Builders of outdoor machines need to move hatches and linkages where there is electric power but no hydraulic supply. They need an electric linear actuator: a sealed unit that hangs between two parallel pins, pushes and pulls along the line between them, and stays where it stops. It carries no side load.

The supply stays connected. A small signal extends or retracts the rod, and a voltage reports its position, correctly from the moment power returns. Power may fail with the hatch half open. The load must then stay put, yet a technician must be able to wind the rod either way with a 6 mm hexagon key, without first releasing anything. The machine does nothing to stop the rod from turning. Rain, mud, hose water and brief immersion are normal.

The machine fixes these interfaces: 12 mm clevis pins at both ends, a travel of 300 mm and a 48 V supply.

| Need | Target or limit |
|---|---|
| Yearly volume | 20,000 |
| Working load, push and pull | at least 1.5 kN |
| Travel | 300 mm, within 3 mm |
| Time for full travel at working load | at most 6 s |
| Duty | 20% |
| Current at working load | at most 6 A |
| Holding without power | at least 1.5 times what the load needs |
| Load at rest, rod in, push and pull | 16 kN |
| Pin centres, rod in | at most 540 mm |
| Cross-section | at most 90 x 165 mm |
| Mass | at most 8.5 kg |
| Sealing | IP67 |
| Temperature | -40 to +85 °C |

The designer's answer:

**What the load asks**

Moving 1.5 kN over 300 mm in 6 s takes 1500 N x 0.05 m/s = 75 W at the rod. The 16 kN at rest is more than ten times the working load, so it sizes the load path, while the working load sizes the drive. The path should be short and made of steel.

**A screw that the current limit allows**

A trapezoidal screw could hold the load by its own friction. At about 35% efficiency, with 93% in the gears and 71% in the motor, 75 W becomes 325 W, or 6.8 A. That breaks the 6 A limit. A ball screw at 90% needs about 126 W, or 2.6 A, but it runs back under load and so needs a brake.

I choose a bought 16 x 10 rolled screw with two starts and a static rating of 22 kN. At 1.5 kN it asks 1500 x 10 / (2π x 0.9) = 2.65 Nm.

**Motor above the screw**

A motor in line behind the screw would add at least its own 100 mm to pin centres of 486 mm, which passes 540 mm. Beside the screw, a 58 mm motor would break the 90 mm width. It therefore lies above, with its axis 68 mm from the screw's, and the control board lies over it.

The gears run 15:40, then 15:38:52, which is 9.24:1. The motor's 3250 rpm gives 352 rpm at the screw, or 58.6 mm/s. Without the 38-tooth idler, the hand shaft would stand 33.5 mm from the screw. That leaves no wall between its plug's 27 mm recess and the 40 mm square that keys the rear adapter.

**A brake that needs no release**

An electromagnetic brake on the motor would hold, but the technician would have to release it before winding. I use a load brake on the screw instead.

A cross pin fixes a centre hub to the screw. On each side stand a needle bearing, an outer hub and a friction disc, and one wrap spring grips all three hubs. Driving against the load unwinds the spring on the loaded hub, so that hub stands still and its needles roll. When the load tries to turn the screw back, the spring locks the hubs together and the disc holds. A push uses the rear half, a pull the front half.

Both disc torque and back-driving torque grow with load, so their ratio is fixed. With friction of 0.28, a mean radius of 10 mm and a 10 mm lead, it is 0.28 x 10 x 2π / 10 = 1.76, even with a frictionless screw. Below a friction of 0.16 the brake would let go.

The price comes with a helping load, when the motor must slip the disc. At 4.2 Nm and 352 rpm that makes about 155 W of heat.

**Keeping thrust out of the castings**

A push runs from rod to nut, screw, cross pin, brake and rear adapter. A pull leaves the brake through a steel cup screwed onto the adapter. Housing and tube stay out of this path, so they can be thin; they take only the screw's reaction torque, up to 25.5 Nm at 16 kN.

At 16 kN the 5 mm cross pin sees 16,000 / 39.3 = 407 MPa in double shear, which asks for a hardened pin. The 12 mm journal keeps 55 mm² beside the pin's hole, so a pull puts 293 MPa there. The rod is stainless tube, 30 mm outside and 24 mm inside, crimped onto a stainless adapter. Its crimped wall keeps 157 mm², or 102 MPa.

**Stopping the rod from turning**

An acetal guide on the nut's square runs on rails inside the tube. With the rod in, only 18 mm of its 30 mm length stands in the rails, so its wings must still be worked out for 25.5 Nm at 85 °C. The tube is extruded aluminium, which gives rails, screw ports and a sensor duct in one section. That section of about 800 mm² weighs 0.7 kg over 324 mm; in steel it would add 1.3 kg and take the unit past 8.5 kg.

**Ends of travel, position and hand winding**

Two Hall sensors in the tube see a magnet on the nut and stop the rod 2 mm before polyurethane buffers. A ten-turn potentiometer, geared to 9.5 turns per stroke, knows its place when power returns; a pulse counter would have to find its end again. All electric parts stand on the frame, so no wire inside flexes.

The key turns the compound gear's shaft, at 104 turns for the full travel. A 2.8 mm neck is meant to shear before the buffers and their rings are overloaded; its torque, estimated at 3.5 Nm, is to be tested. That is 12 Nm at the screw, or about 4 kN on a buffer that rubs on the nut with a friction of 0.13. The ring groove's 9.2 mm² shoulder would then see about 433 MPa; what journal, ring and buffer can bear must be settled before release.

**Processes for 20,000 a year**

- Housing, cover, cap and gear plate are die-cast zinc, with seats machined afterwards. Zinc fills 2.5 mm walls and releases at 0.6 degrees of draft. It is heavy, but the mass limit allows it.
- Gears, outer hubs and stop collars are sintered, so their shapes have few levels.
- Adapters, cup and shafts are turned, with thread reliefs.
- Guide, tip support, lid, plug and sensor wheel are moulded with draft.
- Keyed washers and the potentiometer's bracket are stamped; gaskets are die-cut.

Ball screw, motor, bearings, seals, sensors, sockets and fasteners are bought.

**Sealing and cables**

Gaskets of 1 mm are squeezed to 0.8 mm beside metal lands, so screw torque cannot crush them. A wiper and a U-cup seal the rod, and a membrane vent balances the air that the rod displaces. The cables lie in channels on top, where nibs pinch each 7 mm jacket by 0.6 mm and take a pull before the plugs do.

**Order of assembly**

1. Screw the tube, with its sensors, to the housing, and fit the sockets.
2. Build motor and board onto the gear plate and slide this drive in from the rear.
3. Fit guide, buffer, tip support and rod to the screw and slide them in from the front. Add bearing and gears.
4. Stack the brake in the open and screw the rear adapter into the cup over it.
5. Fit the potentiometer, plug the leads in and close the cover.
6. Fit the front cap, crimp the front adapter, plug the cables in and close the lid.

**Check against the brief**

| Target | Verdict |
|---|---|
| 20,000 a year | processes chosen for it; not costed |
| 1.5 kN | met: 2.65 Nm / 9.24 / 0.93 = 0.31 Nm at a 0.45 Nm motor |
| Travel 300 mm | 300 mm nominal; switching points to be tested |
| 6 s | met: 300 / 58.6 = 5.1 s |
| 20% duty | motor rated for 25%; brake heat to be tested |
| 6 A | met: motor rated 4.5 A |
| Holding 1.5 times | to be tested: 1.76 at a friction of 0.28, but worn, hot or cold linings must keep 0.24 |
| 16 kN at rest | to be tested, above all crimp, brake cup, wrap spring and nut guide |
| Pin centres 540 mm | met: 486 mm |
| 12 mm pins, 48 V | met: 12.2 mm holes, 48 V motor |
| 90 x 165 mm | met: 78 x 149 mm |
| 8.5 kg | met: about 7.3 kg |
| IP67, -40 to +85 °C | to be tested |

The wrap spring is highly stressed. At 16 kN it passes up to 25.5 Nm through one 0.6 x 2.1 mm wire at a 17 mm radius, or about 1.2 GPa.

End play starts at 0.3 mm in the brake and grows as the 1.5 mm linings wear. Fully out, the rod is guided over only 47 mm, so the eye has some side play, estimated at 1.4 mm each way; this is acceptable only because the load is axial. Zinc loses toughness in the cold, so the castings need a knock test at -40 °C. To take the drive out, a mechanic must cut three cable ties.

design.py (build123d, millimetres) builds the pieces and their assembly, and ends with product, the parts list, where each made piece names the folder of its shop programs. Its other words: bodies: what moves as one, the first standing still; joins: how the copies of a body hold; joints: a tree, each at 0 in the pose drawn; stops: copies that meet at the end of a range; couples: gears, screws, belts and cables; order: each copy with the way it comes from, and how far; show: about six seconds of the product at work; stands: false if it is held, hung or bolted down; mounted: what a wall, door or bench holds; carries: the load of its use; yearly: how many are made in a year; spec: the ratings, loads, sizes and flows of such a product; harnesses: wires and cables with their ends, holds and runs, cut to length. Part 1 of 2:

FILE: design.py
"""Electric linear actuator: 48 V, 1.7 kN, 300 mm stroke, ball screw with a wrap spring brake.

Pieces are built with Z along the actuator, X across it and Y up. A place is (across, up) from the screw's axis;
a station, X_..., is measured along the axis from the housing's rear face.
"""
from functools import cache
from math import acos, atan2, cos, degrees, dist, pi, radians, sin, tan

from build123d import *


CUT, KEEP = Mode.SUBTRACT, Mode.INTERSECT
CENTRE, COARSE = (0, 0), {3: 0.5, 4: 0.7, 5: 0.8}


def polar(r, angle, start=CENTRE):
    return start[0] + r * cos(radians(angle)), start[1] + r * sin(radians(angle))


def heading(a, b):
    return degrees(atan2(b[1] - a[1], b[0] - a[0]))


def both(*places):
    return [(side * y, h) for y, h in places for side in (-1, 1)]


# Housing and rear cover
AXIS_Z, TOP, HALF_WIDTH, WIDEST, SIDE_R = 36.5, 112, 39, 38, 925
TOP_CROWN, CROWN, EDGE, WALL = 4.5, 3, 2, 2.5
DRAFT, LEAST_DRAFT, ROOF_FALL = 1, 0.6, 1.8
SLOPE, LEAST_SLOPE, ROOF_SLOPE = (tan(radians(angle)) for angle in (DRAFT, LEAST_DRAFT, ROOF_FALL))
GASKET, GASKET_GAP = 1, 0.8
SCREW_BOSS_R, LAND_D, LAND_SIZE, LAND_TOP = 5.8, 7.8, (46.6, 41.6), 19.3  # metal lands set each gasket's gap
X_FRONT, FRONT_WALL, X_NOSE_WALL, NOSE_WALL = 38, 3.5, 141, 3
X_CHIN, X_BROW, BROW_R, UNDERSIDE, CREASE = 177, 158, 15, 22, 42.5
X_BEVEL, BEVEL_DEPTH, HEEL_R = 22, 3.5, 4.5
X_BACK_LOW, X_BACK_HIGH, BACK_R = -52, -45, 19
X_BOSS, X_COLLAR, BOSS_D, PILOT_D = -54, -45, 42, 28
CHANNEL, CHANNEL_R, CABLE_D = (28.5, 107), 3.8, 7
X_NIBS, NIB = (15, 40, 105, 128), 1.2  # each nib pinches its cable by 0.6
X_RAMP, RAMP_R = 130, 24  # the channels curve down into the well
UPPER_SCREWS, X_UPPER_SEAT, LOWER_SCREWS, X_LOWER_SEAT, POCKET_R = both((31, 98)), -37, both((33, 22.5)), -44.5, 5.5
OVERRIDE, RECESS_D, X_RECESS, PLUG_THREAD, PLUG_SEAL = (-14, 54), 27, -41, 16, (21, 1.5)
PLUG_D, PLUG_DEPTH = 25, 11
COVER_THREAD, PORT_THREAD, PLATE_THREAD, POST_THREAD, M3_THREAD = 15, 14, 10, 11.5, 7.5  # tapped depths
SEATS, FINE_PITCH = [(UPPER_SCREWS, X_UPPER_SEAT), (LOWER_SCREWS, X_LOWER_SEAT)], 1.5

# Connector pocket and its lid
X_POCKET, X_SILL, POCKET_FLOOR = X_NOSE_WALL + NOSE_WALL, 172.8, 27
SILL, SILL_R, LID_HALF, LID_WALL, LID_GAP = 51, 7, 29.5, 2, 0.3
X_CORING, X_CHANNEL_END, X_LID_SCREW, LID_SEAT = 23, 147, 150, 100.5  # coring and lid screw
DRAINS = [(y, POCKET_FLOOR, 162) for y in (-22, 22)]
TONGUES, TONGUE, X_TONGUE = (-11, 11), 6, X_SILL - 2.5
GRIP_RIBS, GRIP_WIDTH, ARROW = (58, 61.7, 65.4), 17, (68, 75.5)
VENT, VENT_D = (16, 42), 4
INLETS, INLET_THREAD, INLET_SEAT, INLET_WALL, X_INLET = both((16, 64)), (12, 1), 20, 5.5, X_POCKET - 0.5
INLET_FLANGE, INLET_TAIL, INLET_SEAL, BARREL, PLUG_HEAD, BOOT_AT, BOOT = 5, 7, (17, 1.5), (11, 8), (15, 16), 9, 12
PLUG_LEAN = 17  # each boot points at its channel

# Cover tube, front cap and rod
STROKE, OVERTRAVEL = 300, 2
TUBE_HALF, TUBE_BOTTOM, SHOULDER, RIDGE_HALF, RIDGE = 27, -26, 22.8, 14, 27
PORTS = both((22, 18), (22, -18))
RAIL, CEILING, DUCT = 13, 18.3, (18, 2.4)
X_CAP, CAP_LENGTH, CAP_SEAT, CAP_MOUTH = 364, 20.5, 18, 31.5
X_TUBE, TUBE_LENGTH = X_FRONT + GASKET_GAP, X_CAP - X_FRONT - 2 * GASKET_GAP
SEAL_D, SEAL_LENGTH, WIPER_LENGTH, ROD_BUSH_LENGTH, FLANGE_D, FLANGE = 36, 4.5, 3, 10.8, 39, 1.5
ROD_D, ROD_BORE = 30, 24
X_ROD, X_ROD_END = 57, 402
ROD_LENGTH = X_ROD_END - X_ROD
SPIGOT_D, SPIGOT_LENGTH = 26, 16
CRIMP, CRIMP_DEPTH, CRIMP_DIES = (-10.5, -8, -5, -2.5), 1.5, 8

# Adapters; both holes take a 12 mm ISO 2341 clevis pin
PIN_HOLE, PIN_SINK = 12.2, 14.2
FRONT_D, FRONT_LENGTH, FRONT_HOLE = ROD_D, 20, 9.1
X_REAR, REAR_D, REAR_HOLE, REAR_PLAIN = -88, 25.4, 13.4, 27
REAR_THREAD, NUT_FLATS, NUT_HEIGHT = 27, 35, 6
SQUARE, SQUARE_DEPTH = 40, 3  # keys the rear adapter in the cover

# Ball screw 16 x 10 with two starts, ISO 3408
LEAD, STARTS, PITCH_D, SCREW_D, BALL_D, GROOVE_R, CONTACT, JOURNAL = 10, 2, 16.4, 16, 3, 1.6, 45, 12
TRACK_R = PITCH_D / 2 + (GROOVE_R - BALL_D / 2) * cos(radians(CONTACT))  # to the centre of the groove's arc
BALLS_A_TURN, BALLS_A_START = 16, 40
X_JOURNAL, X_THREAD, X_THREAD_END, X_TIP = -40, 18, 373, 383
X_NUT, X_GUIDE, NUT_D, NUT_SQUARE, NOSE_THREAD, NOSE_LENGTH = 24, 27, 36, 28, 26, 10
GUIDE_D, GUIDE_SQUARE, WING, WING_PLAY, MAGNET_D, MAGNET_LENGTH = 42, 35, 4.5, 0.15, 5, 1.5
SENSOR, SENSOR_SIZE = (0, RIDGE - WALL), (8, 3, 14)
X_SENSORS = (X_TUBE + SENSOR_SIZE[2] / 2, X_TUBE + TUBE_LENGTH - SENSOR_SIZE[2] / 2)  # flush with the tube's ends
X_MAGNET = (sum(X_SENSORS) - STROKE) / 2  # a sensor switches 5 mm before the magnet stands under it
STOP_D, BUFFER, STOP_COLLAR, COLLAR_NOSE = 22, 4, 3, (17, 0.5)
SUPPORT_LENGTH, RING_GROOVE, RING_WIDTH = 4, (11.5, 1.1), 1  # DIN 471 grooves
KEY, KEY_LENGTH, KEY_SEAT, KEY_WAY = 4, 8, 2.5, 1.8  # DIN 6885

# Brake
X_STACK, WASHER, DISC, OUTER_HUB, HUB_GAP, CENTRE_HUB, NEEDLE, END_PLAY = -40.5, 1.5, 1.5, 9, 0.2, 8, 4, 0.3
STACK_HALF = WASHER + DISC + OUTER_HUB + HUB_GAP + CENTRE_HUB / 2
X_BRAKE, X_FLOOR = X_STACK + STACK_HALF, X_STACK + 2 * STACK_HALF + END_PLAY
DRUM_D, DRUM_LEAD, HUB_FLANGE, DISC_D, DISC_BORE, NEEDLE_D, CROSS_PIN = 32, (31.3, 0.5), (34.5, 1), 26, 12.5, 26, 5
HUB_BORE, PIN_SEAT = JOURNAL + 0.03, CROSS_PIN + 0.03
WRAP_DEPTH, WRAP_WIDTH, WRAP_PITCH, WRAP_COILS, WRAP_GRIP = 2.1, 0.6, 0.61, 39, 0.6
WRAP_R, WRAP_LENGTH = (DRUM_D - WRAP_GRIP + WRAP_DEPTH) / 2, WRAP_PITCH * WRAP_COILS + WRAP_WIDTH
X_CUP, CUP_D, CUP_THREAD, CUP_FLOOR, CUP_HOLE, RING_ROOM, BRAKE_BORE = -19, 50, 45, 4.3, 14, (19.5, 1.2), 38
CUP_DEPTH, SPANNER_HOLE = X_FLOOR - X_CUP, 3
WASHER_SEAT, LOBE_D, LOBES = 27.2, 6, [polar(14.8, angle) for angle in range(45, 360, 90)]

# Gear plate, motor and board
X_PLATE, PLATE_WEB, X_BEARING, X_LAY_BUSH, X_COVER_BUSH, X_BRACKET, BRACKET = 21, 3.5, 7, 14, -26, -17.5, 2
PLATE_SCREWS, DOWELS, DOWEL_D, POSTS = both((12, -24), (12, 24)), both((30, -13)), 4, [(-25, 77), (-11, 85)]
DOWEL_SEAT, DOWEL_DEPTH = DOWEL_D + 0.03, 9
BEARING_D, BEARING_WIDTH, LAY_BUSH, COVER_BUSH = 28, 8, (6, 10, 6), (10, 14, 16)  # 6001; ISO 2795 bushes
MOTOR_D, MOTOR_LENGTH, MOTOR_SPIGOT, SHAFT_D, SHAFT_FLAT = 58, 100, 18, 6, 2.5
MOTOR_HOLES = [polar(20, angle) for angle in (155, 335)]  # the screws' heads stand outside the compound gear
X_PADS, PAD_SIZE, PAD_SQUEEZE, PAD_ANGLES = 104, (3, 8, 15), 0.6, (20, 160, 270)
BOARD_AT, BOARD, BOARD_WIDTH, X_BOARD, BOARD_LENGTH, BOARD_PAD = 100.5, 1.6, 36, -14, 153.5, 1
BOARD_SCREWS, X_BOARD_SCREW = (-13.5, 13.5), 17
BOARD_TAB, SUPPLY_HEADER, SIGNAL_HEADER = (14, 4), (9, 11.7), (10.4, -19.7)  # a tab widens the rear edge; pin 1 of two headers
PEGS = [(SUPPLY_HEADER, 3, [(-4.32, 1.5)]), (SIGNAL_HEADER, 1.7, [(-7.18, 0), (-7.18, 7.5)])]  # Micro-Fit 43650, Nano-Fit 105313

# Terminals, and what holds the leads inside
MOTOR_TABS, TAB, POT_TABS, POT_TAB_TOP = both((6, -18)), (0.8, 6.3, 8), (-4, -10, -16), 14.5  # DIN 46244 tabs on the motor
CLIP_RIB, RIB, X_RIB, EDGE_CLIP, CLIP_WALL, CLIP_BORE = (27.5, 36), 2, 104, 8, 1.2, 3.4
CLIP_RISE = (RIB + CLIP_BORE) / 2 + CLIP_WALL + 0.3
FORKS, FORK_RIB, FORK_FLARE = both((12, 30.4)), (3, 9), 5
X_FORKS, FORK_GAPS = (30.5, 27.3), (2.2, 2.8)  # each squeezes its sleeved bundle by about 0.5
TIE_POST, TIE_POST_D, X_TIES, TIE_EYE, TIE_EYE_D = (-22.5, 32), 5, (4, -9), (-27, 67.5), 4

MOTOR_PINION, LAY_WHEEL, LAY_PINION, IDLER_GEAR, OUTPUT_GEAR = (0.8, 15), (0.8, 40), (1, 15), (1, 38), (1, 52)
SENSOR_PINION, SENSOR_WHEEL = (0.5, 20), (0.5, 86)
PRESSURE_ANGLE, BACKLASH, BOND = 20, 0.12, 0.06
X_OUTPUT, FACE, X_LAY, X_IDLER, X_MOTOR_PINION, X_SENSOR_WHEEL = -2, 8, -3, -9.5, 7, -11
LAY_D, LAY_FLAT, X_SOCKET, SOCKET, SOCKET_DEPTH, X_FUSE, FUSE_D = 8, 3.1, -32.5, 6, 7, -20, 2.8  # for an ISO 2936 key
IDLER_PIN, IDLER_BEARING, IDLER_HUB, POT_THREAD = 8, 12, 2.5, 10
IDLER_SEAT = IDLER_BEARING - 0.02  # N6, for an HK0808
PIN_TAIL, X_PIN_TAIL, CLIP_GROOVE, CLIP = 4, -21, (3.2, 0.8), (7, 0.6)  # DIN 6799
X_CLIP = X_IDLER - 0.2 - CLIP_GROOVE[1]


def centres(a, b):
    return a[0] * (a[1] + b[1]) / 2


def meshed(angle, a, at_a, b, at_b):
    """The angle at which gear b stands in mesh with gear a."""
    line = heading(at_a, at_b)
    return line + 180 + 180 / b[1] + (line - angle) * a[1] / b[1]


MOTOR = polar(centres(MOTOR_PINION, LAY_WHEEL), 40, OVERRIDE)
MOTOR_SCREWS = [(MOTOR[0] + y, MOTOR[1] + h) for y, h in MOTOR_HOLES]
SPAN, NEAR, FAR = dist(CENTRE, OVERRIDE), centres(IDLER_GEAR, OUTPUT_GEAR), centres(IDLER_GEAR, LAY_PINION)
IDLER = polar(NEAR, heading(CENTRE, OVERRIDE) - degrees(acos((SPAN**2 + NEAR**2 - FAR**2) / (2 * SPAN * NEAR))))
POT = polar(centres(SENSOR_PINION, SENSOR_WHEEL), 85, IDLER)


# Features, added to the part that is being built

def rod(d, z0, z1, places=(CENTRE,), mode=Mode.ADD):
    with Locations([(*place, (z0 + z1) / 2) for place in places]):
        Cylinder(d / 2, abs(z1 - z0), mode=mode)


def post(d, z0, z1, places=(CENTRE,), mode=Mode.ADD, draft=DRAFT):
    """A cone that is d across at z0 and grows by its draft toward z1."""
    for place in places:
        plane = Plane((*place, z0), z_dir=(0, 0, z1 - z0))
        add(Solid.make_cone(d / 2, d / 2 + abs(z1 - z0) * tan(radians(draft)), abs(z1 - z0), plane), mode=mode)


def lug(r, z0, z1, places, mode, draft=LEAST_DRAFT):
    """A round-ended boss that runs out sideways and grows from z0 toward z1."""
    for place in places:
        way = 0 if place[0] > 0 else 180
        faces = []
        for z in (z0, z1):
            with BuildSketch(Plane.XY.offset(z)) as end:
                SlotCenterPoint(polar(8, way, place), place, 2 * (r + abs(z - z0) * tan(radians(draft))))
            faces.append(end.sketch)
        loft(faces, ruled=True, mode=mode)


def turned(profile, mode=Mode.ADD):
    """A profile of (diameter, z), revolved."""
    with BuildSketch(Plane.XZ) as half:
        Polygon(*[(d / 2, z) for d, z in profile], align=None)
    revolve(half.sketch, Axis.Z, mode=mode)


def teeth(gear, z0, z1, mode=Mode.ADD):
    """Involute spur teeth with round roots, the first on +X."""
    module, count = gear
    pitch, pressure = module * count / 2, radians(PRESSURE_ANGLE)
    base, foot, tip = pitch * cos(pressure), pitch - 1.05 * module, pitch + module
    start, step = max(base, foot), 360 / count

    def flank(r, middle, side):
        roll = acos(min(base / r, 1))
        half = (pi * module - BACKLASH) / 4 / pitch + tan(pressure) - pressure - tan(roll) + roll
        return polar(r, middle + side * degrees(half))

    with BuildSketch(Plane.XY.offset(z0)) as outline:
        with BuildLine():
            edges = []
            for middle in (k * step for k in range(count)):
                for side in (-1, 1):
                    edges.append(Edge.make_three_point_arc(*[flank(r, middle, side) for r in (start, pitch, tip)]))
                    if foot < start:
                        edges.append(Edge.make_line(flank(foot, middle, side), flank(start, middle, side)))
                edges.append(Edge.make_line(flank(tip, middle, -1), flank(tip, middle, 1)))
                root = polar(pitch - 1.25 * module, middle + step / 2)
                edges.append(Edge.make_three_point_arc(flank(foot, middle, 1), root, flank(foot, middle + step, -1)))
            add(edges)
        make_face()
    extrude(outline.sketch, z1 - z0, dir=(0, 0, 1), mode=mode)


def flatted(d, flat, z0, z1, mode=Mode.ADD):
    with BuildSketch(Plane.XY.offset(z0)) as section:
        Circle(d / 2)
        with Locations((0, flat + d / 2)):
            Rectangle(d, d, mode=CUT)
    extrude(section.sketch, z1 - z0, mode=mode)


def blind(d, depth, mouths):
    """Tapped or reamed holes, each over a deeper drilled one."""
    drill, more = (d - COARSE[d], 2) if d in COARSE else (round(d) - 0.2, 0.6)
    with Locations(mouths):
        for size, length in ((d, depth), (drill, depth + more)):
            Cylinder(size / 2, length, align=(Align.CENTER, Align.CENTER, Align.MAX), mode=CUT)


def pin_hole(d, z):
    with Locations([Plane((side * d / 2, 0, z), z_dir=(side, 0, 0)) for side in (-1, 1)]):
        CounterSinkHole(PIN_HOLE / 2, PIN_SINK / 2, d, counter_sink_angle=90)


def ring(bore, d, length):
    with BuildPart() as part:
        rod(d, 0, length)
        rod(bore, 0, length, mode=CUT)
    return part.part


# Shapes that housing, cover and lid share

@cache
def hull(way, inset=0):
    """The crowned body ahead of the seam (way 1) or behind it (-1), inset from its skin."""
    def top(x, r=0, crown=CROWN):
        return x, TOP - inset - way * x * ROOF_SLOPE, -way * crown, -TOP_CROWN, r

    def bottom(x, r=0, crown=CROWN):
        return x, inset - AXIS_Z + way * x * SLOPE, -way * crown, CROWN, r

    if way > 0:
        end = [top(X_BROW - inset, BROW_R - inset), (X_CHIN - inset, CREASE, -CROWN, 0, 0), bottom(X_CHIN - inset)]
    else:
        end = [top(X_BACK_HIGH + inset, BACK_R - inset), bottom(X_BACK_LOW + inset, BACK_R + 2 - inset, CROWN / 2)]
    corners = [top(-10 * way, crown=0), *end, bottom(-10 * way, crown=0)]
    with BuildPart() as part:
        for side in (-1, 0, 1):
            with BuildSketch(Plane.ZY.offset(side * (HALF_WIDTH + 1))) as profile:
                points = [(x + dx * abs(side), h + dh * abs(side)) for x, h, dx, dh, r in corners]
                Polygon(*points, align=None)
                for point, corner in zip(points, corners):
                    if corner[-1]:
                        fillet(profile.vertices().sort_by_distance(point)[0], corner[-1])
        loft()
        for side in (-1, 1):
            axis = Plane((side * (HALF_WIDTH - SIDE_R), WIDEST, 0), x_dir=(0, 1, 0), z_dir=(-side * way * SLOPE, 0, 1))
            with Locations(axis):
                Cylinder(SIDE_R - inset, 500, mode=KEEP)
        rims = [edge for face in part.faces().filter_by(GeomType.CYLINDER) for edge in face.edges() if way * edge.center().Z > -9]
        if inset > 0:
            fillet(rims, EDGE)
        else:
            chamfer(rims, EDGE)
    return part.part


def channel_place(x):
    return CHANNEL[0] - x * SLOPE, CHANNEL[1] - x * ROOF_SLOPE


def channels(end, wall=0, flare=0):
    """The two cable channels, from the seam to a station."""
    with BuildPart() as part:
        for runs in [(-3, X_RAMP), (X_RAMP, (X_RAMP + end) / 2, end)] if end > 0 else [(-3, -end)]:
            for run in runs:
                r, (y, h), drop = CHANNEL_R + wall + run * flare, channel_place(run), max(run - X_RAMP, 0) ** 2 / (2 * RAMP_R)
                with BuildSketch(Plane((y, h + run * flare - drop, run if end > 0 else -run))):
                    with BuildLine():
                        left, right = polar(r, 182), polar(r, -2)
                        ThreePointArc(left, (0, -r), right)
                        Polyline(right, polar(12, 88, right), polar(12, 92, left), left)
                    make_face()
            loft(ruled=len(runs) == 2)
        if end > 0 and not wall:
            with Locations([Plane((*polar(CHANNEL_R, 180, channel_place(x)), x), z_dir=(0, 1, 0)) for x in X_NIBS]):
                add(nib(), mode=CUT)
        mirror(about=Plane.YZ)
    return part.part


def nib():
    with BuildPart() as part:
        turned([(0, -5), (2 * NIB + 0.2, -5), (2 * NIB, 1), (0.4, 2.6), (0, 2.6)])
    return part.part


def bevels(inset=0):
    """What the bevel round the tube takes off both sides."""
    with BuildPart() as part:
        for share in (-0.3, 1.3):
            depth = inset + BEVEL_DEPTH * share
            x, h = X_BEVEL + (X_FRONT - X_BEVEL) * share, CREASE + (UNDERSIDE - CREASE) * share
            with BuildSketch(Plane((HALF_WIDTH - depth, 0, 0), x_dir=(-SLOPE, 0, 1), z_dir=(-1, 0, -SLOPE))) as edge:
                Polygon((x + 2.5, h), (x - 10, h - 90), (200, h - 90), (200, h), align=None)
                fillet(edge.vertices().sort_by_distance((x, h))[0], 24 - 16 * share)
        loft(ruled=True)
        mirror(about=Plane.YZ)
    return part.part


def tube_outline(grow=0):
    with BuildSketch() as outline:
        with Locations((0, TUBE_BOTTOM - grow)):
            RectangleRounded(2 * (TUBE_HALF + grow), SHOULDER - TUBE_BOTTOM + 2 * grow, 3 + grow, align=(Align.CENTER, Align.MIN))
        with Locations((0, RIDGE + grow)):
            RectangleRounded(2 * (RIDGE_HALF + grow), 20, 0.8 + grow, align=(Align.CENTER, Align.MAX))
        fillet([outline.vertices().sort_by_distance(corner)[0] for corner in both((RIDGE_HALF + grow, SHOULDER + grow))], 0.5)
    return outline.sketch


def tube_bore():
    """The inside of the tube, with four rails round the screw ports."""
    with BuildSketch() as bore:
        with Locations((0, TUBE_BOTTOM + WALL)):
            Rectangle(2 * (TUBE_HALF - WALL), CEILING - TUBE_BOTTOM - WALL, align=(Align.CENTER, Align.MIN))
        with GridLocations(2 * TUBE_HALF, 2 * RAIL + 19, 2, 2):
            Rectangle(19, 19, mode=CUT)
        fillet(bore.vertices(), 1.5)
    return bore.sketch


def tube_land(z, way):
    """The tube's rails bear on it, inside the gasket."""
    with BuildSketch(Plane((0, LAND_TOP, z))) as land:
        RectangleRounded(*LAND_SIZE, 1, align=(Align.CENTER, Align.MAX))
    extrude(land.sketch, way * GASKET_GAP, taper=5)


def saddle(x0, grow):
    """The room that the tube takes under the housing."""
    with BuildPart() as part:
        for x in (x0, X_CHIN + 5):
            with BuildSketch(Plane.XY.offset(x)):
                add(tube_outline(grow + (x - X_FRONT) * LEAST_SLOPE))
        loft(ruled=True)
    return part.part


def lid_outline(inset=0):
    with BuildSketch(Plane.XY.offset(X_POCKET + inset)) as outline:
        half = [(LID_HALF - inset + (h - SILL) * SLOPE, h) for h in (SILL + inset, TOP + 10)]
        Polygon(*half, *[(-y, h) for y, h in half[::-1]], align=None)
        fillet(outline.vertices().group_by(Axis.Y)[0], SILL_R - inset)
    return outline.sketch


@cache
def pocket():
    """The well for the cables, with a rib for the lid's screw and a rebate for the lid."""
    with BuildPart() as part:
        extrude(lid_outline(), 50)
        add(hull(1, LID_WALL + 0.1), mode=CUT)
        for h in (POCKET_FLOOR, TOP + 9):
            grow = (h - TOP) * LEAST_SLOPE
            half, back, front = LID_HALF - 1 + (h - SILL) * SLOPE, X_POCKET - 0.5 - grow, X_SILL + 0.6 + grow
            with BuildSketch(Plane.XZ.offset(-h)) as plan:
                with BuildLine():
                    Polyline((half, front - 1.6), (half, back), (-half, back), (-half, front - 1.6))
                    ThreePointArc((half, front - 1.6), (0, front), (-half, front - 1.6))
                make_face()
                fillet(plan.vertices().group_by(Axis.Y)[-1], 2)
        loft(ruled=True)
        with BuildSketch(Plane.XZ.offset(-LID_SEAT)):
            SlotCenterPoint((0, X_LID_SCREW - 5), (0, X_LID_SCREW), 6)
        extrude(amount=LID_SEAT - UNDERSIDE, taper=-LEAST_DRAFT, mode=CUT)
        with BuildSketch(Plane.XZ.offset(-POCKET_FLOOR)):
            Rectangle(2 * RIDGE_HALF + 9, 2 * X_CHIN)
        extrude(amount=SHOULDER - RIDGE, taper=3, mode=CUT)
        for y, h in UPPER_SCREWS:  # slots under the cables core out the screw bosses
            side = y / abs(y)
            with BuildSketch(Plane((y - 1.3 * side, h - 2.5, 0), x_dir=(-side * SLOPE, -ROOF_SLOPE, 1), z_dir=(0, 1, ROOF_SLOPE))):
                SlotCenterPoint(((X_CORING + X_CHANNEL_END) / 2, 0), (X_CORING + 2, 0), 4)
            extrude(amount=11.5, taper=-2)
    return part.part


def motor_ribs():
    """Three ribs, each with a lead-in, that squeeze the pads on the motor's tail."""
    tip = MOTOR_D / 2 + PAD_SIZE[0] - PAD_SQUEEZE - (X_NOSE_WALL - X_PADS - PAD_SIZE[2] / 2) * LEAST_SLOPE
    with BuildPart() as part:
        with BuildSketch(Plane((*MOTOR, X_NOSE_WALL))):
            for angle in PAD_ANGLES:
                with Locations(polar(tip + 8, angle)):
                    RectangleRounded(16, 4.6, 1, rotation=angle)
        extrude(amount=X_PADS - 4 - X_NOSE_WALL, taper=LEAST_DRAFT)
        post(2 * tip, X_PADS, X_PADS - 5, [MOTOR], CUT, 25)
    return part.part


def lead_forks():
    """Two ribs under the motor. Leads that cross it are wedged in their slotted ends, and the gear plate shuts them in."""
    with BuildPart() as part:
        with BuildSketch(Plane.XY.offset(X_PLATE + 1)):
            with Locations(FORKS):
                RectangleRounded(*FORK_RIB, 1.2)
        extrude(amount=X_NOSE_WALL - X_PLATE, taper=-LEAST_DRAFT)
        for place, x, gap in zip(FORKS, X_FORKS, FORK_GAPS):
            with BuildSketch(Plane((*place, x), x_dir=(0, 0, 1), z_dir=(-1, 0, 0))):
                with BuildLine():
                    upper, lower = polar(gap / 2, 90 - FORK_FLARE), polar(gap / 2, FORK_FLARE - 90)
                    ThreePointArc(upper, (gap / 2, 0), lower)
                    Polyline(upper, polar(12, 180 - FORK_FLARE, upper), polar(12, 180 + FORK_FLARE, lower), lower)
                make_face()
            extrude(amount=FORK_RIB[0], both=True, mode=CUT)
    return part.part


@cache
def housing_room():
    inner = X_FRONT - FRONT_WALL
    with BuildPart() as part:
        add(hull(1, WALL))
        split(bisect_by=Plane.XY.offset(X_NOSE_WALL), keep=Keep.BOTTOM)
        fillet(part.faces().sort_by(Axis.Z)[-1].edges(), 1.5)
        split(bisect_by=Plane.XY.offset(-2))
        with BuildSketch(Plane.ZY):
            Polygon((inner, -50), (200, -50), (200, UNDERSIDE + 3 + 165 * LEAST_SLOPE), (inner, UNDERSIDE + 3), align=None)
        extrude(amount=50, both=True, mode=CUT)
        add([saddle(inner, WALL + 0.4), bevels(WALL), channels(X_CHANNEL_END, WALL), motor_ribs(), lead_forks()], mode=CUT)
        lug(SCREW_BOSS_R, -3, X_POCKET, LOWER_SCREWS, CUT)
        for y, h in UPPER_SCREWS + both((HALF_WIDTH - 4, UPPER_SCREWS[0][1]), (HALF_WIDTH - 5, UPPER_SCREWS[0][1] + 4)):
            lean = Plane((y, h, -3), z_dir=(-SLOPE * y / abs(y), -ROOF_SLOPE, 1))
            add(Solid.make_cone(SCREW_BOSS_R, SCREW_BOSS_R + 0.2, X_POCKET + 3, lean), mode=CUT)
        lug(3.4, X_PLATE, X_FRONT, DOWELS, CUT)
        post(8, X_PLATE, X_FRONT, PLATE_SCREWS, CUT)
        post(INLET_SEAT - 2, X_INLET - INLET_WALL, X_POCKET, INLETS, CUT, 3)
        for places, depth in ((UPPER_SCREWS, X_CORING - 3), (LOWER_SCREWS, inner - 1.5)):
            post(3.4, depth, -3, places, draft=LEAST_DRAFT)
        with BuildSketch(Plane.XY.offset(X_NOSE_WALL - 2)):  # the well's side walls are cored out
            with Locations(both((LID_HALF + 2.6, SILL + 2))):
                RectangleRounded(2.6, 28, 1.2)
        extrude(amount=14, taper=LEAST_DRAFT)
        with BuildSketch(Plane.XY.offset(X_NOSE_WALL - 5)):  # a slot for the board's front edge
            with Locations((0, BOARD_AT - 0.85 * BOARD_PAD)):
                RectangleRounded(16, 2.5, 0.8, align=(Align.CENTER, Align.MAX))
            with Locations((0, BOARD_AT + BOARD + 0.85 * BOARD_PAD)):
                RectangleRounded(4, 8, 0.8, align=(Align.CENTER, Align.MIN))
        extrude(amount=6, taper=-1.5, mode=CUT)
        with BuildSketch(Plane.XY.offset(X_RIB)):  # a rib on each wall for a lead clip
            with Locations(both((CLIP_RIB[0] + EDGE_CLIP / 2, CLIP_RIB[1]))):
                RectangleRounded(2 * EDGE_CLIP, RIB, 0.8)
        extrude(amount=X_POCKET - X_RIB, taper=-LEAST_DRAFT, mode=CUT)
    return part.part


@cache
def housing_openings():
    inner = X_FRONT - FRONT_WALL - 1
    with BuildPart() as part:
        with BuildSketch(Plane.XY.offset(X_TUBE)):  # the nut guide and the sensors' leads pass here
            RectangleRounded(2 * CEILING, 2 * CEILING, 9)
            RectangleRounded(2 * (TUBE_HALF - WALL + 0.4), 2 * (RAIL + 0.4), 1.5)
            RectangleRounded(14, RIDGE - 2, 2, align=(Align.CENTER, Align.MIN))
        extrude(amount=inner - X_TUBE, taper=-1.5)
        post(5.5, X_TUBE, inner, PORTS, draft=2)
        post(INLET_THREAD[0] - 2, X_POCKET + 1, X_INLET - INLET_WALL - 1, INLETS)
        post(VENT_D, X_POCKET + 1, X_NOSE_WALL - 1, [VENT], draft=2)
    return part.part


def housing_skin(stock=0):
    with BuildPart() as part:
        add(hull(1))
        split(bisect_by=Plane.XY.offset(-stock))
        with BuildSketch(Plane.ZY) as notch:
            Polygon((X_FRONT, -50), (200, -50), (200, UNDERSIDE + (200 - X_FRONT) * LEAST_SLOPE), (X_FRONT, UNDERSIDE), align=None)
            fillet(notch.vertices().sort_by_distance((X_FRONT, UNDERSIDE))[0], 6)
        extrude(amount=50, both=True, mode=CUT)
        fillet(part.edges().sort_by_distance((0, -AXIS_Z, X_FRONT))[0], HEEL_R)
        add([bevels(), saddle(X_FRONT, 0.4)], mode=CUT)
        tube_land(X_FRONT, 1)
    return part.part


def make_housing():
    with BuildPart() as part:
        add(housing_skin())
        for hollow in (channels(X_CHANNEL_END), pocket(), housing_room(), housing_openings()):
            add(hollow, mode=CUT)
        rod(INLET_SEAT, X_INLET, X_POCKET + 1, INLETS, CUT)
        rod(INLET_THREAD[0], X_INLET - INLET_WALL, X_INLET, INLETS, CUT)
        blind(5, COVER_THREAD, [-Plane((*place, 0)) for place in UPPER_SCREWS + LOWER_SCREWS])
        blind(4, PLATE_THREAD, [-Plane((*place, X_PLATE)) for place in PLATE_SCREWS])
        blind(DOWEL_SEAT, DOWEL_DEPTH, [-Plane((*place, X_PLATE)) for place in DOWELS])
        blind(3, M3_THREAD, [Plane((0, LID_SEAT, X_LID_SCREW), z_dir=(0, 1, 0))])
        with Locations([Plane(drain, z_dir=(0, 1, 0)) for drain in DRAINS]):
            Hole(VENT_D / 2, 3.5)
    return part.part


@cache
def cover_room():
    with BuildPart() as part:
        add(hull(-1, WALL))
        split(bisect_by=Plane.XY.offset(1), keep=Keep.BOTTOM)
        add(channels(X_BOSS, WALL, SLOPE + LEAST_SLOPE), mode=CUT)
        for places, seat in SEATS:
            lug(SCREW_BOSS_R, 2, X_BOSS, places, CUT)
            lug(POCKET_R + WALL, seat + 3, X_BOSS, places, CUT, draft=3)
        lug(1.2, 2, X_BOSS, DOWELS, CUT)
        post(6.4, 2, X_BOSS, DOWELS, CUT, LEAST_DRAFT)
        lug(4, 2, X_BOSS, both((HALF_WIDTH - 6, CHANNEL[1] - 2)), CUT)
        with BuildSketch(Plane.XY.offset(X_COLLAR + SQUARE_DEPTH)):
            RectangleRounded(SQUARE + 6, SQUARE + 6, 12)
        extrude(amount=X_BOSS - X_COLLAR - SQUARE_DEPTH, taper=-2, mode=CUT)
        with BuildSketch(Plane.XY.offset(X_COLLAR)):
            RectangleRounded(SQUARE + 0.15, SQUARE + 0.15, 9)
        extrude(amount=SQUARE_DEPTH, taper=-DRAFT)
        post(RECESS_D + 2 * WALL, X_RECESS + 4, X_BOSS, [OVERRIDE], CUT, 2)
        post(20, X_COVER_BUSH + COVER_BUSH[2], X_BOSS, [OVERRIDE], CUT)
    return part.part


def cover_holes():
    with BuildPart() as part:
        for places, seat in SEATS:
            post(5.3, 1, seat - 1, places, draft=LEAST_DRAFT)
    return part.part


def cover_skin(stock=0):
    with BuildPart() as part:
        add(hull(-1))
        split(bisect_by=Plane.XY.offset(stock - GASKET_GAP), keep=Keep.BOTTOM)
        post(BOSS_D - 1, X_BOSS, X_COLLAR, draft=12)
        add(channels(X_BOSS, 0, SLOPE + LEAST_SLOPE), mode=CUT)
        for places, seat in SEATS:
            lug(POCKET_R, seat, X_BOSS, places, CUT, draft=3)
        post(RECESS_D - 0.5, X_RECESS, X_BOSS, [OVERRIDE], CUT, 2)
    return part.part


def make_rear_cover():
    with BuildPart() as part:
        add(cover_skin())
        rod(LAND_D, -GASKET_GAP, 0, UPPER_SCREWS + LOWER_SCREWS)
        add([cover_room(), cover_holes()], mode=CUT)
        rod(PILOT_D, X_BOSS, X_COLLAR, mode=CUT)
        post(PILOT_D, X_COLLAR - 1, X_COLLAR, mode=CUT, draft=30)
        blind(DOWEL_SEAT, DOWEL_DEPTH, [Plane((*place, -GASKET_GAP)) for place in DOWELS])
        rod(COVER_BUSH[1], X_RECESS, 0, [OVERRIDE], CUT)
        rod(PLUG_THREAD - FINE_PITCH, X_RECESS, X_RECESS + PLUG_DEPTH + 4, [OVERRIDE], CUT)
        rod(PLUG_THREAD, X_RECESS, X_RECESS + PLUG_DEPTH, [OVERRIDE], CUT)
        rod(PLUG_SEAL[0], X_RECESS, X_RECESS + PLUG_SEAL[1], [OVERRIDE], CUT)
    return part.part


def make_cover_gasket():
    with BuildPart() as part:
        with BuildSketch() as outline:
            for inset, mode in ((0.1, Mode.ADD), (4, CUT)):
                y, low, high = HALF_WIDTH - inset, inset - AXIS_Z, TOP - inset
                with BuildSketch(mode=mode) as rim:
                    with BuildLine():
                        upper, lower = (y - 2.6, high - TOP_CROWN * 0.85), (y - 2.8, low + CROWN * 0.85)
                        ThreePointArc(lower, (y, WIDEST), upper)
                        mirror(about=Plane.YZ)
                        ThreePointArc(upper, (0, high), both(upper)[0])
                        ThreePointArc(lower, (0, low), both(lower)[0])
                    make_face()
                    with Locations(both(CHANNEL)):
                        Circle(CHANNEL_R + inset, mode=CUT)
                    if mode == CUT:
                        with Locations(UPPER_SCREWS + LOWER_SCREWS):
                            Circle(6.2, mode=CUT)
                    else:
                        chamfer([rim.vertices().sort_by_distance(corner)[0] for corner in both(upper, lower)], EDGE)
                    fillet(rim.vertices(), 0.6)
            with Locations(UPPER_SCREWS + LOWER_SCREWS):
                Circle(LAND_D / 2 + 0.05, mode=CUT)
        extrude(amount=GASKET)
    return part.part


def lid_screw_hole():
    with BuildPart() as part:
        post(3.4, LID_SEAT, LID_SEAT + 3)
        post(6.2, LID_SEAT + LID_WALL, TOP + 20)
    return Plane((0, 0, X_LID_SCREW), z_dir=(0, 1, 0)) * part.part


def cable_notches():
    with BuildPart() as part:
        with Locations([Plane((y, TOP, X_POCKET - 1), z_dir=(0, 1, 0)) for y, h in both(CHANNEL)]):
            Cylinder(6.5, 30)
    return part.part


def lid_blank():
    with BuildPart() as grip:
        with BuildSketch(Plane.XY.offset(X_POCKET)):
            with Locations([(0, h) for h in GRIP_RIBS]):
                Rectangle(GRIP_WIDTH, 2)
            Polygon(*both((GRIP_WIDTH / 2 + 1.5, ARROW[0])), (0, ARROW[1]), align=None)
        extrude(amount=50)
        add(hull(1).moved(Pos(0, 0, 0.5)), mode=KEEP)
    with BuildPart() as inside:  # a boss for the screw and two tongues behind the sill
        with BuildSketch(Plane((0, LID_SEAT + 0.1, X_POCKET + LID_GAP))):
            RectangleRounded(9.5, 12, 1, align=(Align.CENTER, Align.MIN))
        extrude(amount=20, taper=-LEAST_DRAFT)
        with Locations([(y, SILL + LID_GAP, X_TONGUE) for y in TONGUES]):
            Box(TONGUE, 8, 1.8, align=(Align.CENTER, Align.CENTER, Align.MIN))
            Box(TONGUE, 12, 6, align=(Align.CENTER, Align.MIN, Align.MIN))
        add(hull(1, LID_WALL / 2), mode=KEEP)
    with BuildPart() as part:
        extrude(lid_outline(LID_GAP), 50)
        add(hull(1), mode=KEEP)
        add(grip.part)
        add(hull(1, LID_WALL), mode=CUT)
        add(inside.part)
        with BuildSketch(Plane((0, SILL, X_POCKET))):  # pry notch
            RectangleRounded(9, 5.5, 1.5)
        extrude(amount=50, mode=CUT)
        add(cable_notches(), mode=CUT)
    return part.part


def make_connector_lid():
    """It keeps the two plugs on their sockets."""
    with BuildPart() as part:
        add(lid_blank())
        add(lid_screw_hole(), mode=CUT)
    return part.part


def make_override_plug():
    with BuildPart() as part:
        turned([(0, -3), (PLUG_D - 3, -3), (PLUG_D - 0.2, -2), (PLUG_D, 0), (PLUG_THREAD, 0), (PLUG_THREAD, 7), (14.2, 8), (11, 8), (10.6, 0.3), (0, 0.3)])
        with BuildSketch(Plane.XY.offset(-3)):
            Rectangle(7.5, 1.5)
            Rectangle(1.5, 7.5)
        extrude(amount=2, taper=5, mode=CUT)
    return part.part


def tube_section():
    with BuildSketch() as section:
        add(tube_outline())
        with Locations(both((RIDGE_HALF, SHOULDER + 1.9))):  # grooves for outside sensors
            RectangleRounded(4.6, 2, 0.6, mode=CUT)
        add(tube_bore(), mode=CUT)
        with Locations(SENSOR):  # a closed duct for the end sensors and their leads
            RectangleRounded(*DUCT, 1, align=(Align.CENTER, Align.MAX), mode=CUT)
            RectangleRounded(SENSOR_SIZE[0] + 0.4, SENSOR_SIZE[1] + 0.4, 0.5, align=(Align.CENTER, Align.MAX), mode=CUT)
        with Locations(PORTS):
            Circle(2.1, mode=CUT)
    return section.sketch


def make_cover_tube():
    with BuildPart() as part:
        extrude(tube_section(), TUBE_LENGTH)
        rod(5, 0, PORT_THREAD, PORTS, CUT)
        rod(5, TUBE_LENGTH - PORT_THREAD, TUBE_LENGTH, PORTS, CUT)
    return part.part


def make_tube_gasket():
    with BuildPart() as part:
        with BuildSketch():
            add(tube_outline())
            with BuildSketch(mode=CUT) as window:
                with Locations((0, TUBE_BOTTOM + WALL)):
                    Rectangle(2 * (TUBE_HALF - 2.3), SHOULDER - 2.2 - TUBE_BOTTOM - WALL, align=(Align.CENTER, Align.MIN))
                    Rectangle(DUCT[0], RIDGE - TUBE_BOTTOM - 2 * WALL, align=(Align.CENTER, Align.MIN))
                fillet(window.vertices(), 1.5)
        extrude(amount=GASKET)
    return part.part


def cap_casting():
    with BuildPart() as part:
        extrude(tube_outline(), CAP_LENGTH, taper=LEAST_DRAFT)
        tube_land(0, -1)
        with BuildSketch(Plane.XY.offset(CAP_SEAT)):
            for y, h in PORTS:
                with Locations((y + 5 * y / abs(y), h + 5 * h / abs(h))):
                    RectangleRounded(20.6, 20.6, 4.5)
        extrude(amount=5, taper=-3, mode=CUT)
        with BuildSketch(Plane.XY.offset(-GASKET_GAP)):  # cored out from behind
            with Locations(both((22.7, 0))):
                RectangleRounded(3.4, 2 * RAIL - 1, 1.5)
            with GridLocations(0, 44.6, 1, 2):
                RectangleRounded(16, 3, 1.4)
            for place, d in (((12.5, -20.3), 5.6), ((13.8, 18.2), 4)):
                with Locations(both(place)):
                    Circle(d / 2)
        extrude(amount=CAP_SEAT - 3, taper=1.2, mode=CUT)
        post(FLANGE_D + 0.3, FLANGE - GASKET_GAP, -GASKET_GAP, mode=CUT, draft=2)
        post(CAP_MOUTH, CAP_LENGTH, CAP_SEAT, mode=CUT, draft=3)
        post(5.4, CAP_SEAT, -GASKET_GAP, PORTS, CUT, LEAST_DRAFT)
    return part.part


def make_front_cap():
    with BuildPart() as part:
        add(cap_casting())
        rod(SEAL_D, 0, CAP_SEAT, mode=CUT)
        post(SEAL_D, FLANGE - GASKET_GAP + 1, FLANGE - GASKET_GAP, mode=CUT, draft=30)
    return part.part


# Adapters and rod

REAR_LENGTH, SEAT, REAR_FLOOR = X_FLOOR - WASHER - X_REAR, X_COLLAR - X_REAR, X_STACK - X_REAR

REAR_PROFILE = [(REAR_D - 1.6, 0), (REAR_D, 0.8), (REAR_D, REAR_PLAIN), (REAR_THREAD, REAR_PLAIN + 0.8), (REAR_THREAD, SEAT - 6.5),
                (PILOT_D - 0.1, SEAT - 6), (PILOT_D - 0.1, SEAT), (CUP_THREAD - 1, SEAT), (CUP_THREAD, SEAT + 0.5),
                (CUP_THREAD, REAR_LENGTH - 1), (CUP_THREAD - 2, REAR_LENGTH)]
REAR_GROOVES = [(24.8, SEAT - 9.5), (25, SEAT - 5), (42.8, X_CUP - 3.5 - X_REAR)]  # thread relief, O-ring, thread relief
SEAL_GROOVE = 3


def washer_seat(z0, z1):
    rod(WASHER_SEAT, z0, z1, mode=CUT)
    rod(LOBE_D, z0, z1, LOBES, CUT)


def make_rear_adapter():
    """Its inner end goes over the finished brake and screws into the cup, up to the cup's floor."""
    with BuildPart() as part:
        turned([(0, 0), *REAR_PROFILE, (0, REAR_LENGTH)])
        for d, z in REAR_GROOVES:
            add(Pos(0, 0, z) * ring(d, CUP_D, SEAL_GROOVE), mode=CUT)
        with BuildSketch(Plane.XY.offset(SEAT)):
            Circle(SQUARE)
            Rectangle(SQUARE, SQUARE, mode=CUT)
        extrude(amount=SQUARE_DEPTH + 0.5, mode=CUT)
        pin_hole(REAR_D, REAR_HOLE)
        rod(BRAKE_BORE, REAR_FLOOR + WASHER, REAR_LENGTH, mode=CUT)
        washer_seat(REAR_FLOOR, REAR_FLOOR + WASHER)
        rod(CUP_HOLE, REAR_FLOOR - DISC, REAR_FLOOR, mode=CUT)  # room for the screw's end as the lining wears
    return part.part


def crimp(d):
    return list(zip((d, d - 2 * CRIMP_DEPTH, d - 2 * CRIMP_DEPTH, d), CRIMP))


FRONT_PROFILE = [(SPIGOT_D - 1.05, -SPIGOT_LENGTH), (SPIGOT_D - 0.05, 0.5 - SPIGOT_LENGTH), *crimp(SPIGOT_D - 0.05), (SPIGOT_D - 0.05, 0),
                 (FRONT_D - 0.8, 0), (FRONT_D, 0.4), (FRONT_D, FRONT_LENGTH - 0.8), (FRONT_D - 1.6, FRONT_LENGTH)]
FRONT_GROOVE = (23, 1.5 - SPIGOT_LENGTH)  # for an O-ring
ROD_MOUTH = [(ROD_D, -1.2), (ROD_D - 0.8, 0), (SPIGOT_D + 1.6, 0), (SPIGOT_D, -2)]  # lead-ins for the rod seal and the O-ring


def make_front_adapter():
    with BuildPart() as part:
        turned([(0, -SPIGOT_LENGTH), *FRONT_PROFILE, (0, FRONT_LENGTH)])
        add(Pos(0, 0, FRONT_GROOVE[1]) * ring(FRONT_GROOVE[0], FRONT_D, SEAL_GROOVE), mode=CUT)
        pin_hole(FRONT_D, FRONT_HOLE)
    return part.part


def make_rod(crimped=True):
    """The rod, with its origin at the front end; eight dies crimp it and leave a ridge between each two."""
    end, socket = -ROD_LENGTH, -SPIGOT_LENGTH - 0.5
    with BuildPart() as part:
        turned([(NOSE_THREAD, end), (ROD_D, end), *crimp(ROD_D) * crimped, *ROD_MOUTH,
                *crimp(SPIGOT_D)[::-1] * crimped, (SPIGOT_D, socket), (ROD_BORE, socket - 1.5),
                (ROD_BORE, end + NOSE_LENGTH + 4), (NOSE_THREAD + 0.3, end + NOSE_LENGTH + 4),
                (NOSE_THREAD + 0.3, end + NOSE_LENGTH + 1), (NOSE_THREAD, end + NOSE_LENGTH + 1)])
        if crimped:
            with BuildSketch(Plane.XY.offset(CRIMP[0])):
                with PolarLocations(ROD_D / 2 - 0.3, CRIMP_DIES):
                    Rectangle(1.1, 1, align=(Align.MAX, Align.CENTER))
            extrude(amount=CRIMP[3] - CRIMP[0])
            with BuildSketch(Plane.XY.offset(CRIMP[0] + 1)):
                with PolarLocations(ROD_D / 2 - 1, CRIMP_DIES):
                    Rectangle(0.8, 1, align=(Align.MAX, Align.CENTER))
            extrude(amount=CRIMP[3] - CRIMP[0] - 2)
    return part.part


def make_adapter_nut():
    with BuildPart() as part:
        with BuildSketch():
            RegularPolygon(NUT_FLATS / 2, 6, major_radius=False)
        extrude(amount=NUT_HEIGHT)
        turned([(REAR_THREAD, 0), (NUT_FLATS - 1, 0), (NUT_FLATS + 7, 2), (NUT_FLATS + 7, NUT_HEIGHT), (REAR_THREAD, NUT_HEIGHT)], KEEP)
    return part.part


BUSH_BORE = ROD_D + 0.2  # the press fit closes it by 0.1
BUSH_PROFILE = [(SEAL_D - 0.5, ROD_BUSH_LENGTH), (SEAL_D + 0.1, ROD_BUSH_LENGTH - 1), (SEAL_D + 0.1, FLANGE), (FLANGE_D, FLANGE), (FLANGE_D, 0)]


def make_rod_bush():  # the tube's end shuts its flange in
    with BuildPart() as part:
        turned([(BUSH_BORE, ROD_BUSH_LENGTH), *BUSH_PROFILE, (BUSH_BORE, 0)])
    return part.part


# Ball screw, nut and guide

X_RINGS = (X_OUTPUT - RING_GROOVE[1], X_THREAD_END + SUPPORT_LENGTH + STOP_COLLAR + 0.2)
X_KEY = (X_OUTPUT + X_BEARING) / 2


def make_ball_screw():
    """The rolled screw, which comes with its nut; its origin is at the shoulder, and its grooves are right-handed."""
    length, rear, tip = X_THREAD_END - X_THREAD, X_JOURNAL - X_THREAD, X_TIP - X_THREAD
    with BuildPart() as groove:
        with BuildLine():
            Helix(LEAD, LEAD, TRACK_R)
        with BuildSketch(Plane.XZ):
            with Locations((TRACK_R, 0)):
                Circle(GROOVE_R)
        sweep(is_frenet=True)
    with BuildPart() as part:
        turned([(0, rear), (JOURNAL - 1.6, rear), (JOURNAL, rear + 0.8), (JOURNAL, 0), (SCREW_D, 0), (SCREW_D, length),
                (JOURNAL, length), (JOURNAL, tip - 0.8), (JOURNAL - 1.6, tip), (0, tip)])
        for x in X_RINGS:
            add(Pos(0, 0, x - X_THREAD) * ring(RING_GROOVE[0], PITCH_D, RING_GROOVE[1]), mode=CUT)
        with BuildSketch(Plane((0, JOURNAL / 2 - KEY_SEAT, X_KEY - X_THREAD), x_dir=(0, 0, 1), z_dir=(0, 1, 0))):
            SlotCenterToCenter(KEY_LENGTH, KEY)
        extrude(amount=KEY, mode=CUT)
        with Locations(Pos(0, 0, X_BRAKE - X_THREAD) * Rot(0, 90, 0)):
            Cylinder(PIN_SEAT / 2, PITCH_D, mode=CUT)
        with Locations([(0, 0, k * LEAD / STARTS) for k in range(-STARTS, int(STARTS * length / LEAD) + 1)]):
            add(groove.part, mode=CUT, clean=False)
    return part.part


def make_ball_nut():
    seat, nose = X_GUIDE - X_NUT, X_ROD - X_NUT
    with BuildPart() as part:
        with BuildSketch(Plane.XY.offset(seat)):
            Circle(NUT_D / 2)
            Rectangle(NUT_SQUARE, NUT_SQUARE, mode=KEEP)
        extrude(amount=nose - seat)
        rod(NUT_D - 1, 1, seat)
        rod(NOSE_THREAD, 0, nose + NOSE_LENGTH)
        rod(PITCH_D + 0.6, 0, nose + NOSE_LENGTH, mode=CUT)
        turns = [1 + k / BALLS_A_TURN for k in range(BALLS_A_START)]
        with Locations([Pos(0, 0, X_THREAD - X_NUT + LEAD * turn) * Rot(0, 0, 360 * turn) for turn in turns]):
            with PolarLocations(PITCH_D / 2, STARTS):
                Sphere(BALL_D / 2, rotation=(0, 90, 0))
    return part.part


def make_nut_guide():
    """A sleeve on the whole of the nut's square, with four wings that run on the tube's rails and a slot for the magnet."""
    length = X_ROD - X_GUIDE
    with BuildPart() as part:
        with BuildSketch():
            Circle(GUIDE_D / 2)
            Rectangle(GUIDE_SQUARE, GUIDE_SQUARE, mode=KEEP)
        extrude(amount=length, taper=LEAST_DRAFT)
        with BuildSketch():
            with GridLocations(0, 2 * (RAIL - WING_PLAY) - WING, 1, 2):
                RectangleRounded(2 * (TUBE_HALF - WALL - WING_PLAY), WING, 1.5)
        extrude(amount=length, taper=LEAST_DRAFT)
        with BuildSketch():
            Circle(NUT_D / 2 + 0.05)
            Rectangle(NUT_SQUARE + 0.05, NUT_SQUARE + 0.05, mode=KEEP)
        extrude(amount=length, taper=-LEAST_DRAFT, mode=CUT)
        with BuildSketch(Plane((0, NUT_SQUARE / 2, X_MAGNET - MAGNET_D / 2 - X_GUIDE))):
            Rectangle(MAGNET_D + 0.1, 2 * MAGNET_LENGTH + 0.1)
        extrude(amount=length, taper=-LEAST_DRAFT, mode=CUT)
    return part.part


def make_tip_support():
    with BuildPart() as part:
        with BuildSketch():
            with PolarLocations(ROD_BORE / 2 - 3.15, 4, 45):
                RectangleRounded(6, 2.6, 1)
        extrude(amount=SUPPORT_LENGTH, taper=LEAST_DRAFT)
        post(STOP_D, SUPPORT_LENGTH, 0)
        rod(JOURNAL - 0.08, 0, SUPPORT_LENGTH, mode=CUT)
    return part.part


def make_stop_collar():
    """It backs an end buffer; its nose bears on the bearing's inner ring, or on the retaining ring at the tip."""
    d, high = COLLAR_NOSE
    with BuildPart() as part:
        rod(STOP_D, 0, STOP_COLLAR - high)
        rod(d, 0, STOP_COLLAR)
        rod(JOURNAL + 0.1, 0, STOP_COLLAR, mode=CUT)
    return part.part


# Brake

HUB_PROFILE = [(DRUM_LEAD[0], -CENTRE_HUB / 2), (DRUM_D, DRUM_LEAD[1] - CENTRE_HUB / 2), (DRUM_D, CENTRE_HUB / 2)]


def make_centre_hub():
    with BuildPart() as part:
        turned([(HUB_BORE, -CENTRE_HUB / 2), *HUB_PROFILE, (HUB_BORE, CENTRE_HUB / 2)])
        Cylinder(PIN_SEAT / 2, DRUM_D, rotation=(0, 90, 0), mode=CUT)
    return part.part


def make_outer_hub(stock=0):
    """The spring winds on over its lead-in, and stays between the two hubs' flanges."""
    (lead_d, lead), (flange_d, flange), bore, drum = DRUM_LEAD, HUB_FLANGE, JOURNAL + 0.2, DRUM_D + 2 * stock
    with BuildPart() as part:
        turned([(bore, 0), (drum if stock else lead_d, 0), (drum, lead), (drum, OUTER_HUB - flange), (flange_d, OUTER_HUB - flange),
                (flange_d, OUTER_HUB + stock), (bore, OUTER_HUB + stock)])
        rod(NEEDLE_D + 0.5, 0, NEEDLE - HUB_GAP, mode=CUT)
    return part.part


def make_wrap_spring():
    return ring(2 * WRAP_R - WRAP_DEPTH, 2 * WRAP_R + WRAP_DEPTH, WRAP_LENGTH)


def make_friction_disc():
    return ring(DISC_BORE, DISC_D, DISC)


def make_keyed_washer():
    with BuildPart() as part:
        with BuildSketch():
            Circle(WASHER_SEAT / 2 - 0.2)
            with Locations(LOBES):
                Circle(LOBE_D / 2 - 0.05)
            Circle(CUP_HOLE / 2, mode=CUT)
        extrude(amount=WASHER)
    return part.part


CUP_LENGTH, CUP_STEP = CUP_DEPTH + CUP_FLOOR, CUP_DEPTH - WASHER
CUP_RELIEF = (CUP_THREAD + 0.3, CUP_STEP - 3)


def make_brake_cup():
    """It takes a pull, whose brake torque tightens its thread; the retaining ring sinks into its back as the lining wears."""
    with BuildPart() as part:
        add(ring(CUP_HOLE, CUP_D, CUP_LENGTH))
        rod(CUP_THREAD, 0, CUP_STEP, mode=CUT)
        rod(*CUP_RELIEF, CUP_STEP, mode=CUT)
        washer_seat(CUP_STEP, CUP_DEPTH)
        rod(RING_ROOM[0], CUP_LENGTH - RING_ROOM[1], CUP_LENGTH, mode=CUT)
        with Locations([Plane((side * CUP_D / 2, 0, (CUP_STEP + CUP_LENGTH) / 2), z_dir=(side, 0, 0)) for side in (-1, 1)]):
            Hole(SPANNER_HOLE / 2, SPANNER_HOLE)
    return part.part


# Gear train

X_WEB, X_IDLER_BOSS, EAR = X_PLATE - PLATE_WEB, X_OUTPUT + FACE + 0.3, 8
PLATE_OUTLINE = [(17, -29), (34, -17), (34, -9), (26, -2), (26, 56), (29, 61), (29, 75), (16, 94), (-16, 94), (-31, 81), (-31, 62),
                 (-26, 56), (-26, -2), (-34, -9), (-34, -17), (-17, -29)]


def plate_casting(stock=0):
    with BuildPart() as part:
        with BuildSketch(Plane.XY.offset(X_PLATE)) as web:
            Polygon(*PLATE_OUTLINE, align=None)
            fillet(web.vertices(), 3)
        extrude(amount=-PLATE_WEB, taper=2)
        with BuildSketch(Plane.XY.offset(X_PLATE)):
            with Locations([(y, BOARD_AT + 0.4) for y in BOARD_SCREWS]):
                RectangleRounded(7, 13, 0.6, align=(Align.CENTER, Align.MAX))
        extrude(amount=-EAR, taper=DRAFT)
        if not stock:
            split(bisect_by=Plane.XZ.offset(-BOARD_AT))
        post(BEARING_D + 6, X_OUTPUT + FACE + END_PLAY + DISC, X_WEB)  # clear of the output gear until the lining is gone
        post(LAY_BUSH[1] + 6, X_LAY_BUSH, X_WEB, [OVERRIDE], draft=2)
        post(IDLER_PIN + 6, X_IDLER_BOSS, X_WEB, [IDLER])
        with BuildSketch(Plane.XY.offset(X_WEB)):  # ribs
            with Locations(both((24.3, 24))):
                RectangleRounded(2.4, 58, 1)
        extrude(amount=-2.5, taper=3)
        post(DOWEL_D + 3, X_PLATE - EAR, X_WEB, DOWELS)
        post(7.5, X_BRACKET, X_WEB, POSTS, draft=LEAST_DRAFT)
        post(TIE_POST_D, X_BOARD, X_WEB, [TIE_POST], draft=LEAST_DRAFT)  # it carries the leads past the gears
        post(4.5, X_PLATE, X_WEB, PLATE_SCREWS + MOTOR_SCREWS, CUT, 3)
    return part.part


PLATE_BORES = [(BEARING_D, [CENTRE]), (MOTOR_SPIGOT, [MOTOR]), (LAY_BUSH[1], [OVERRIDE]), (IDLER_PIN - 0.03, [IDLER]), (DOWEL_D, DOWELS)]


def make_gear_plate():
    with BuildPart() as part:
        add(plate_casting())
        for d, places in PLATE_BORES:
            rod(d, 0, X_PLATE, places, CUT)
        blind(4, POST_THREAD, [-Plane((*place, X_BRACKET)) for place in POSTS])
        blind(3, M3_THREAD, [Plane((y, BOARD_AT, X_BOARD_SCREW), z_dir=(0, 1, 0)) for y in BOARD_SCREWS])
    return part.part


def make_motor_pinion():
    with BuildPart() as part:
        teeth(MOTOR_PINION, 0, FACE)
        flatted(SHAFT_D + BOND, SHAFT_FLAT + BOND / 2, 0, FACE, CUT)
    return part.part


LAY_STEP, LAY_LENGTH = 10.5, 16.5
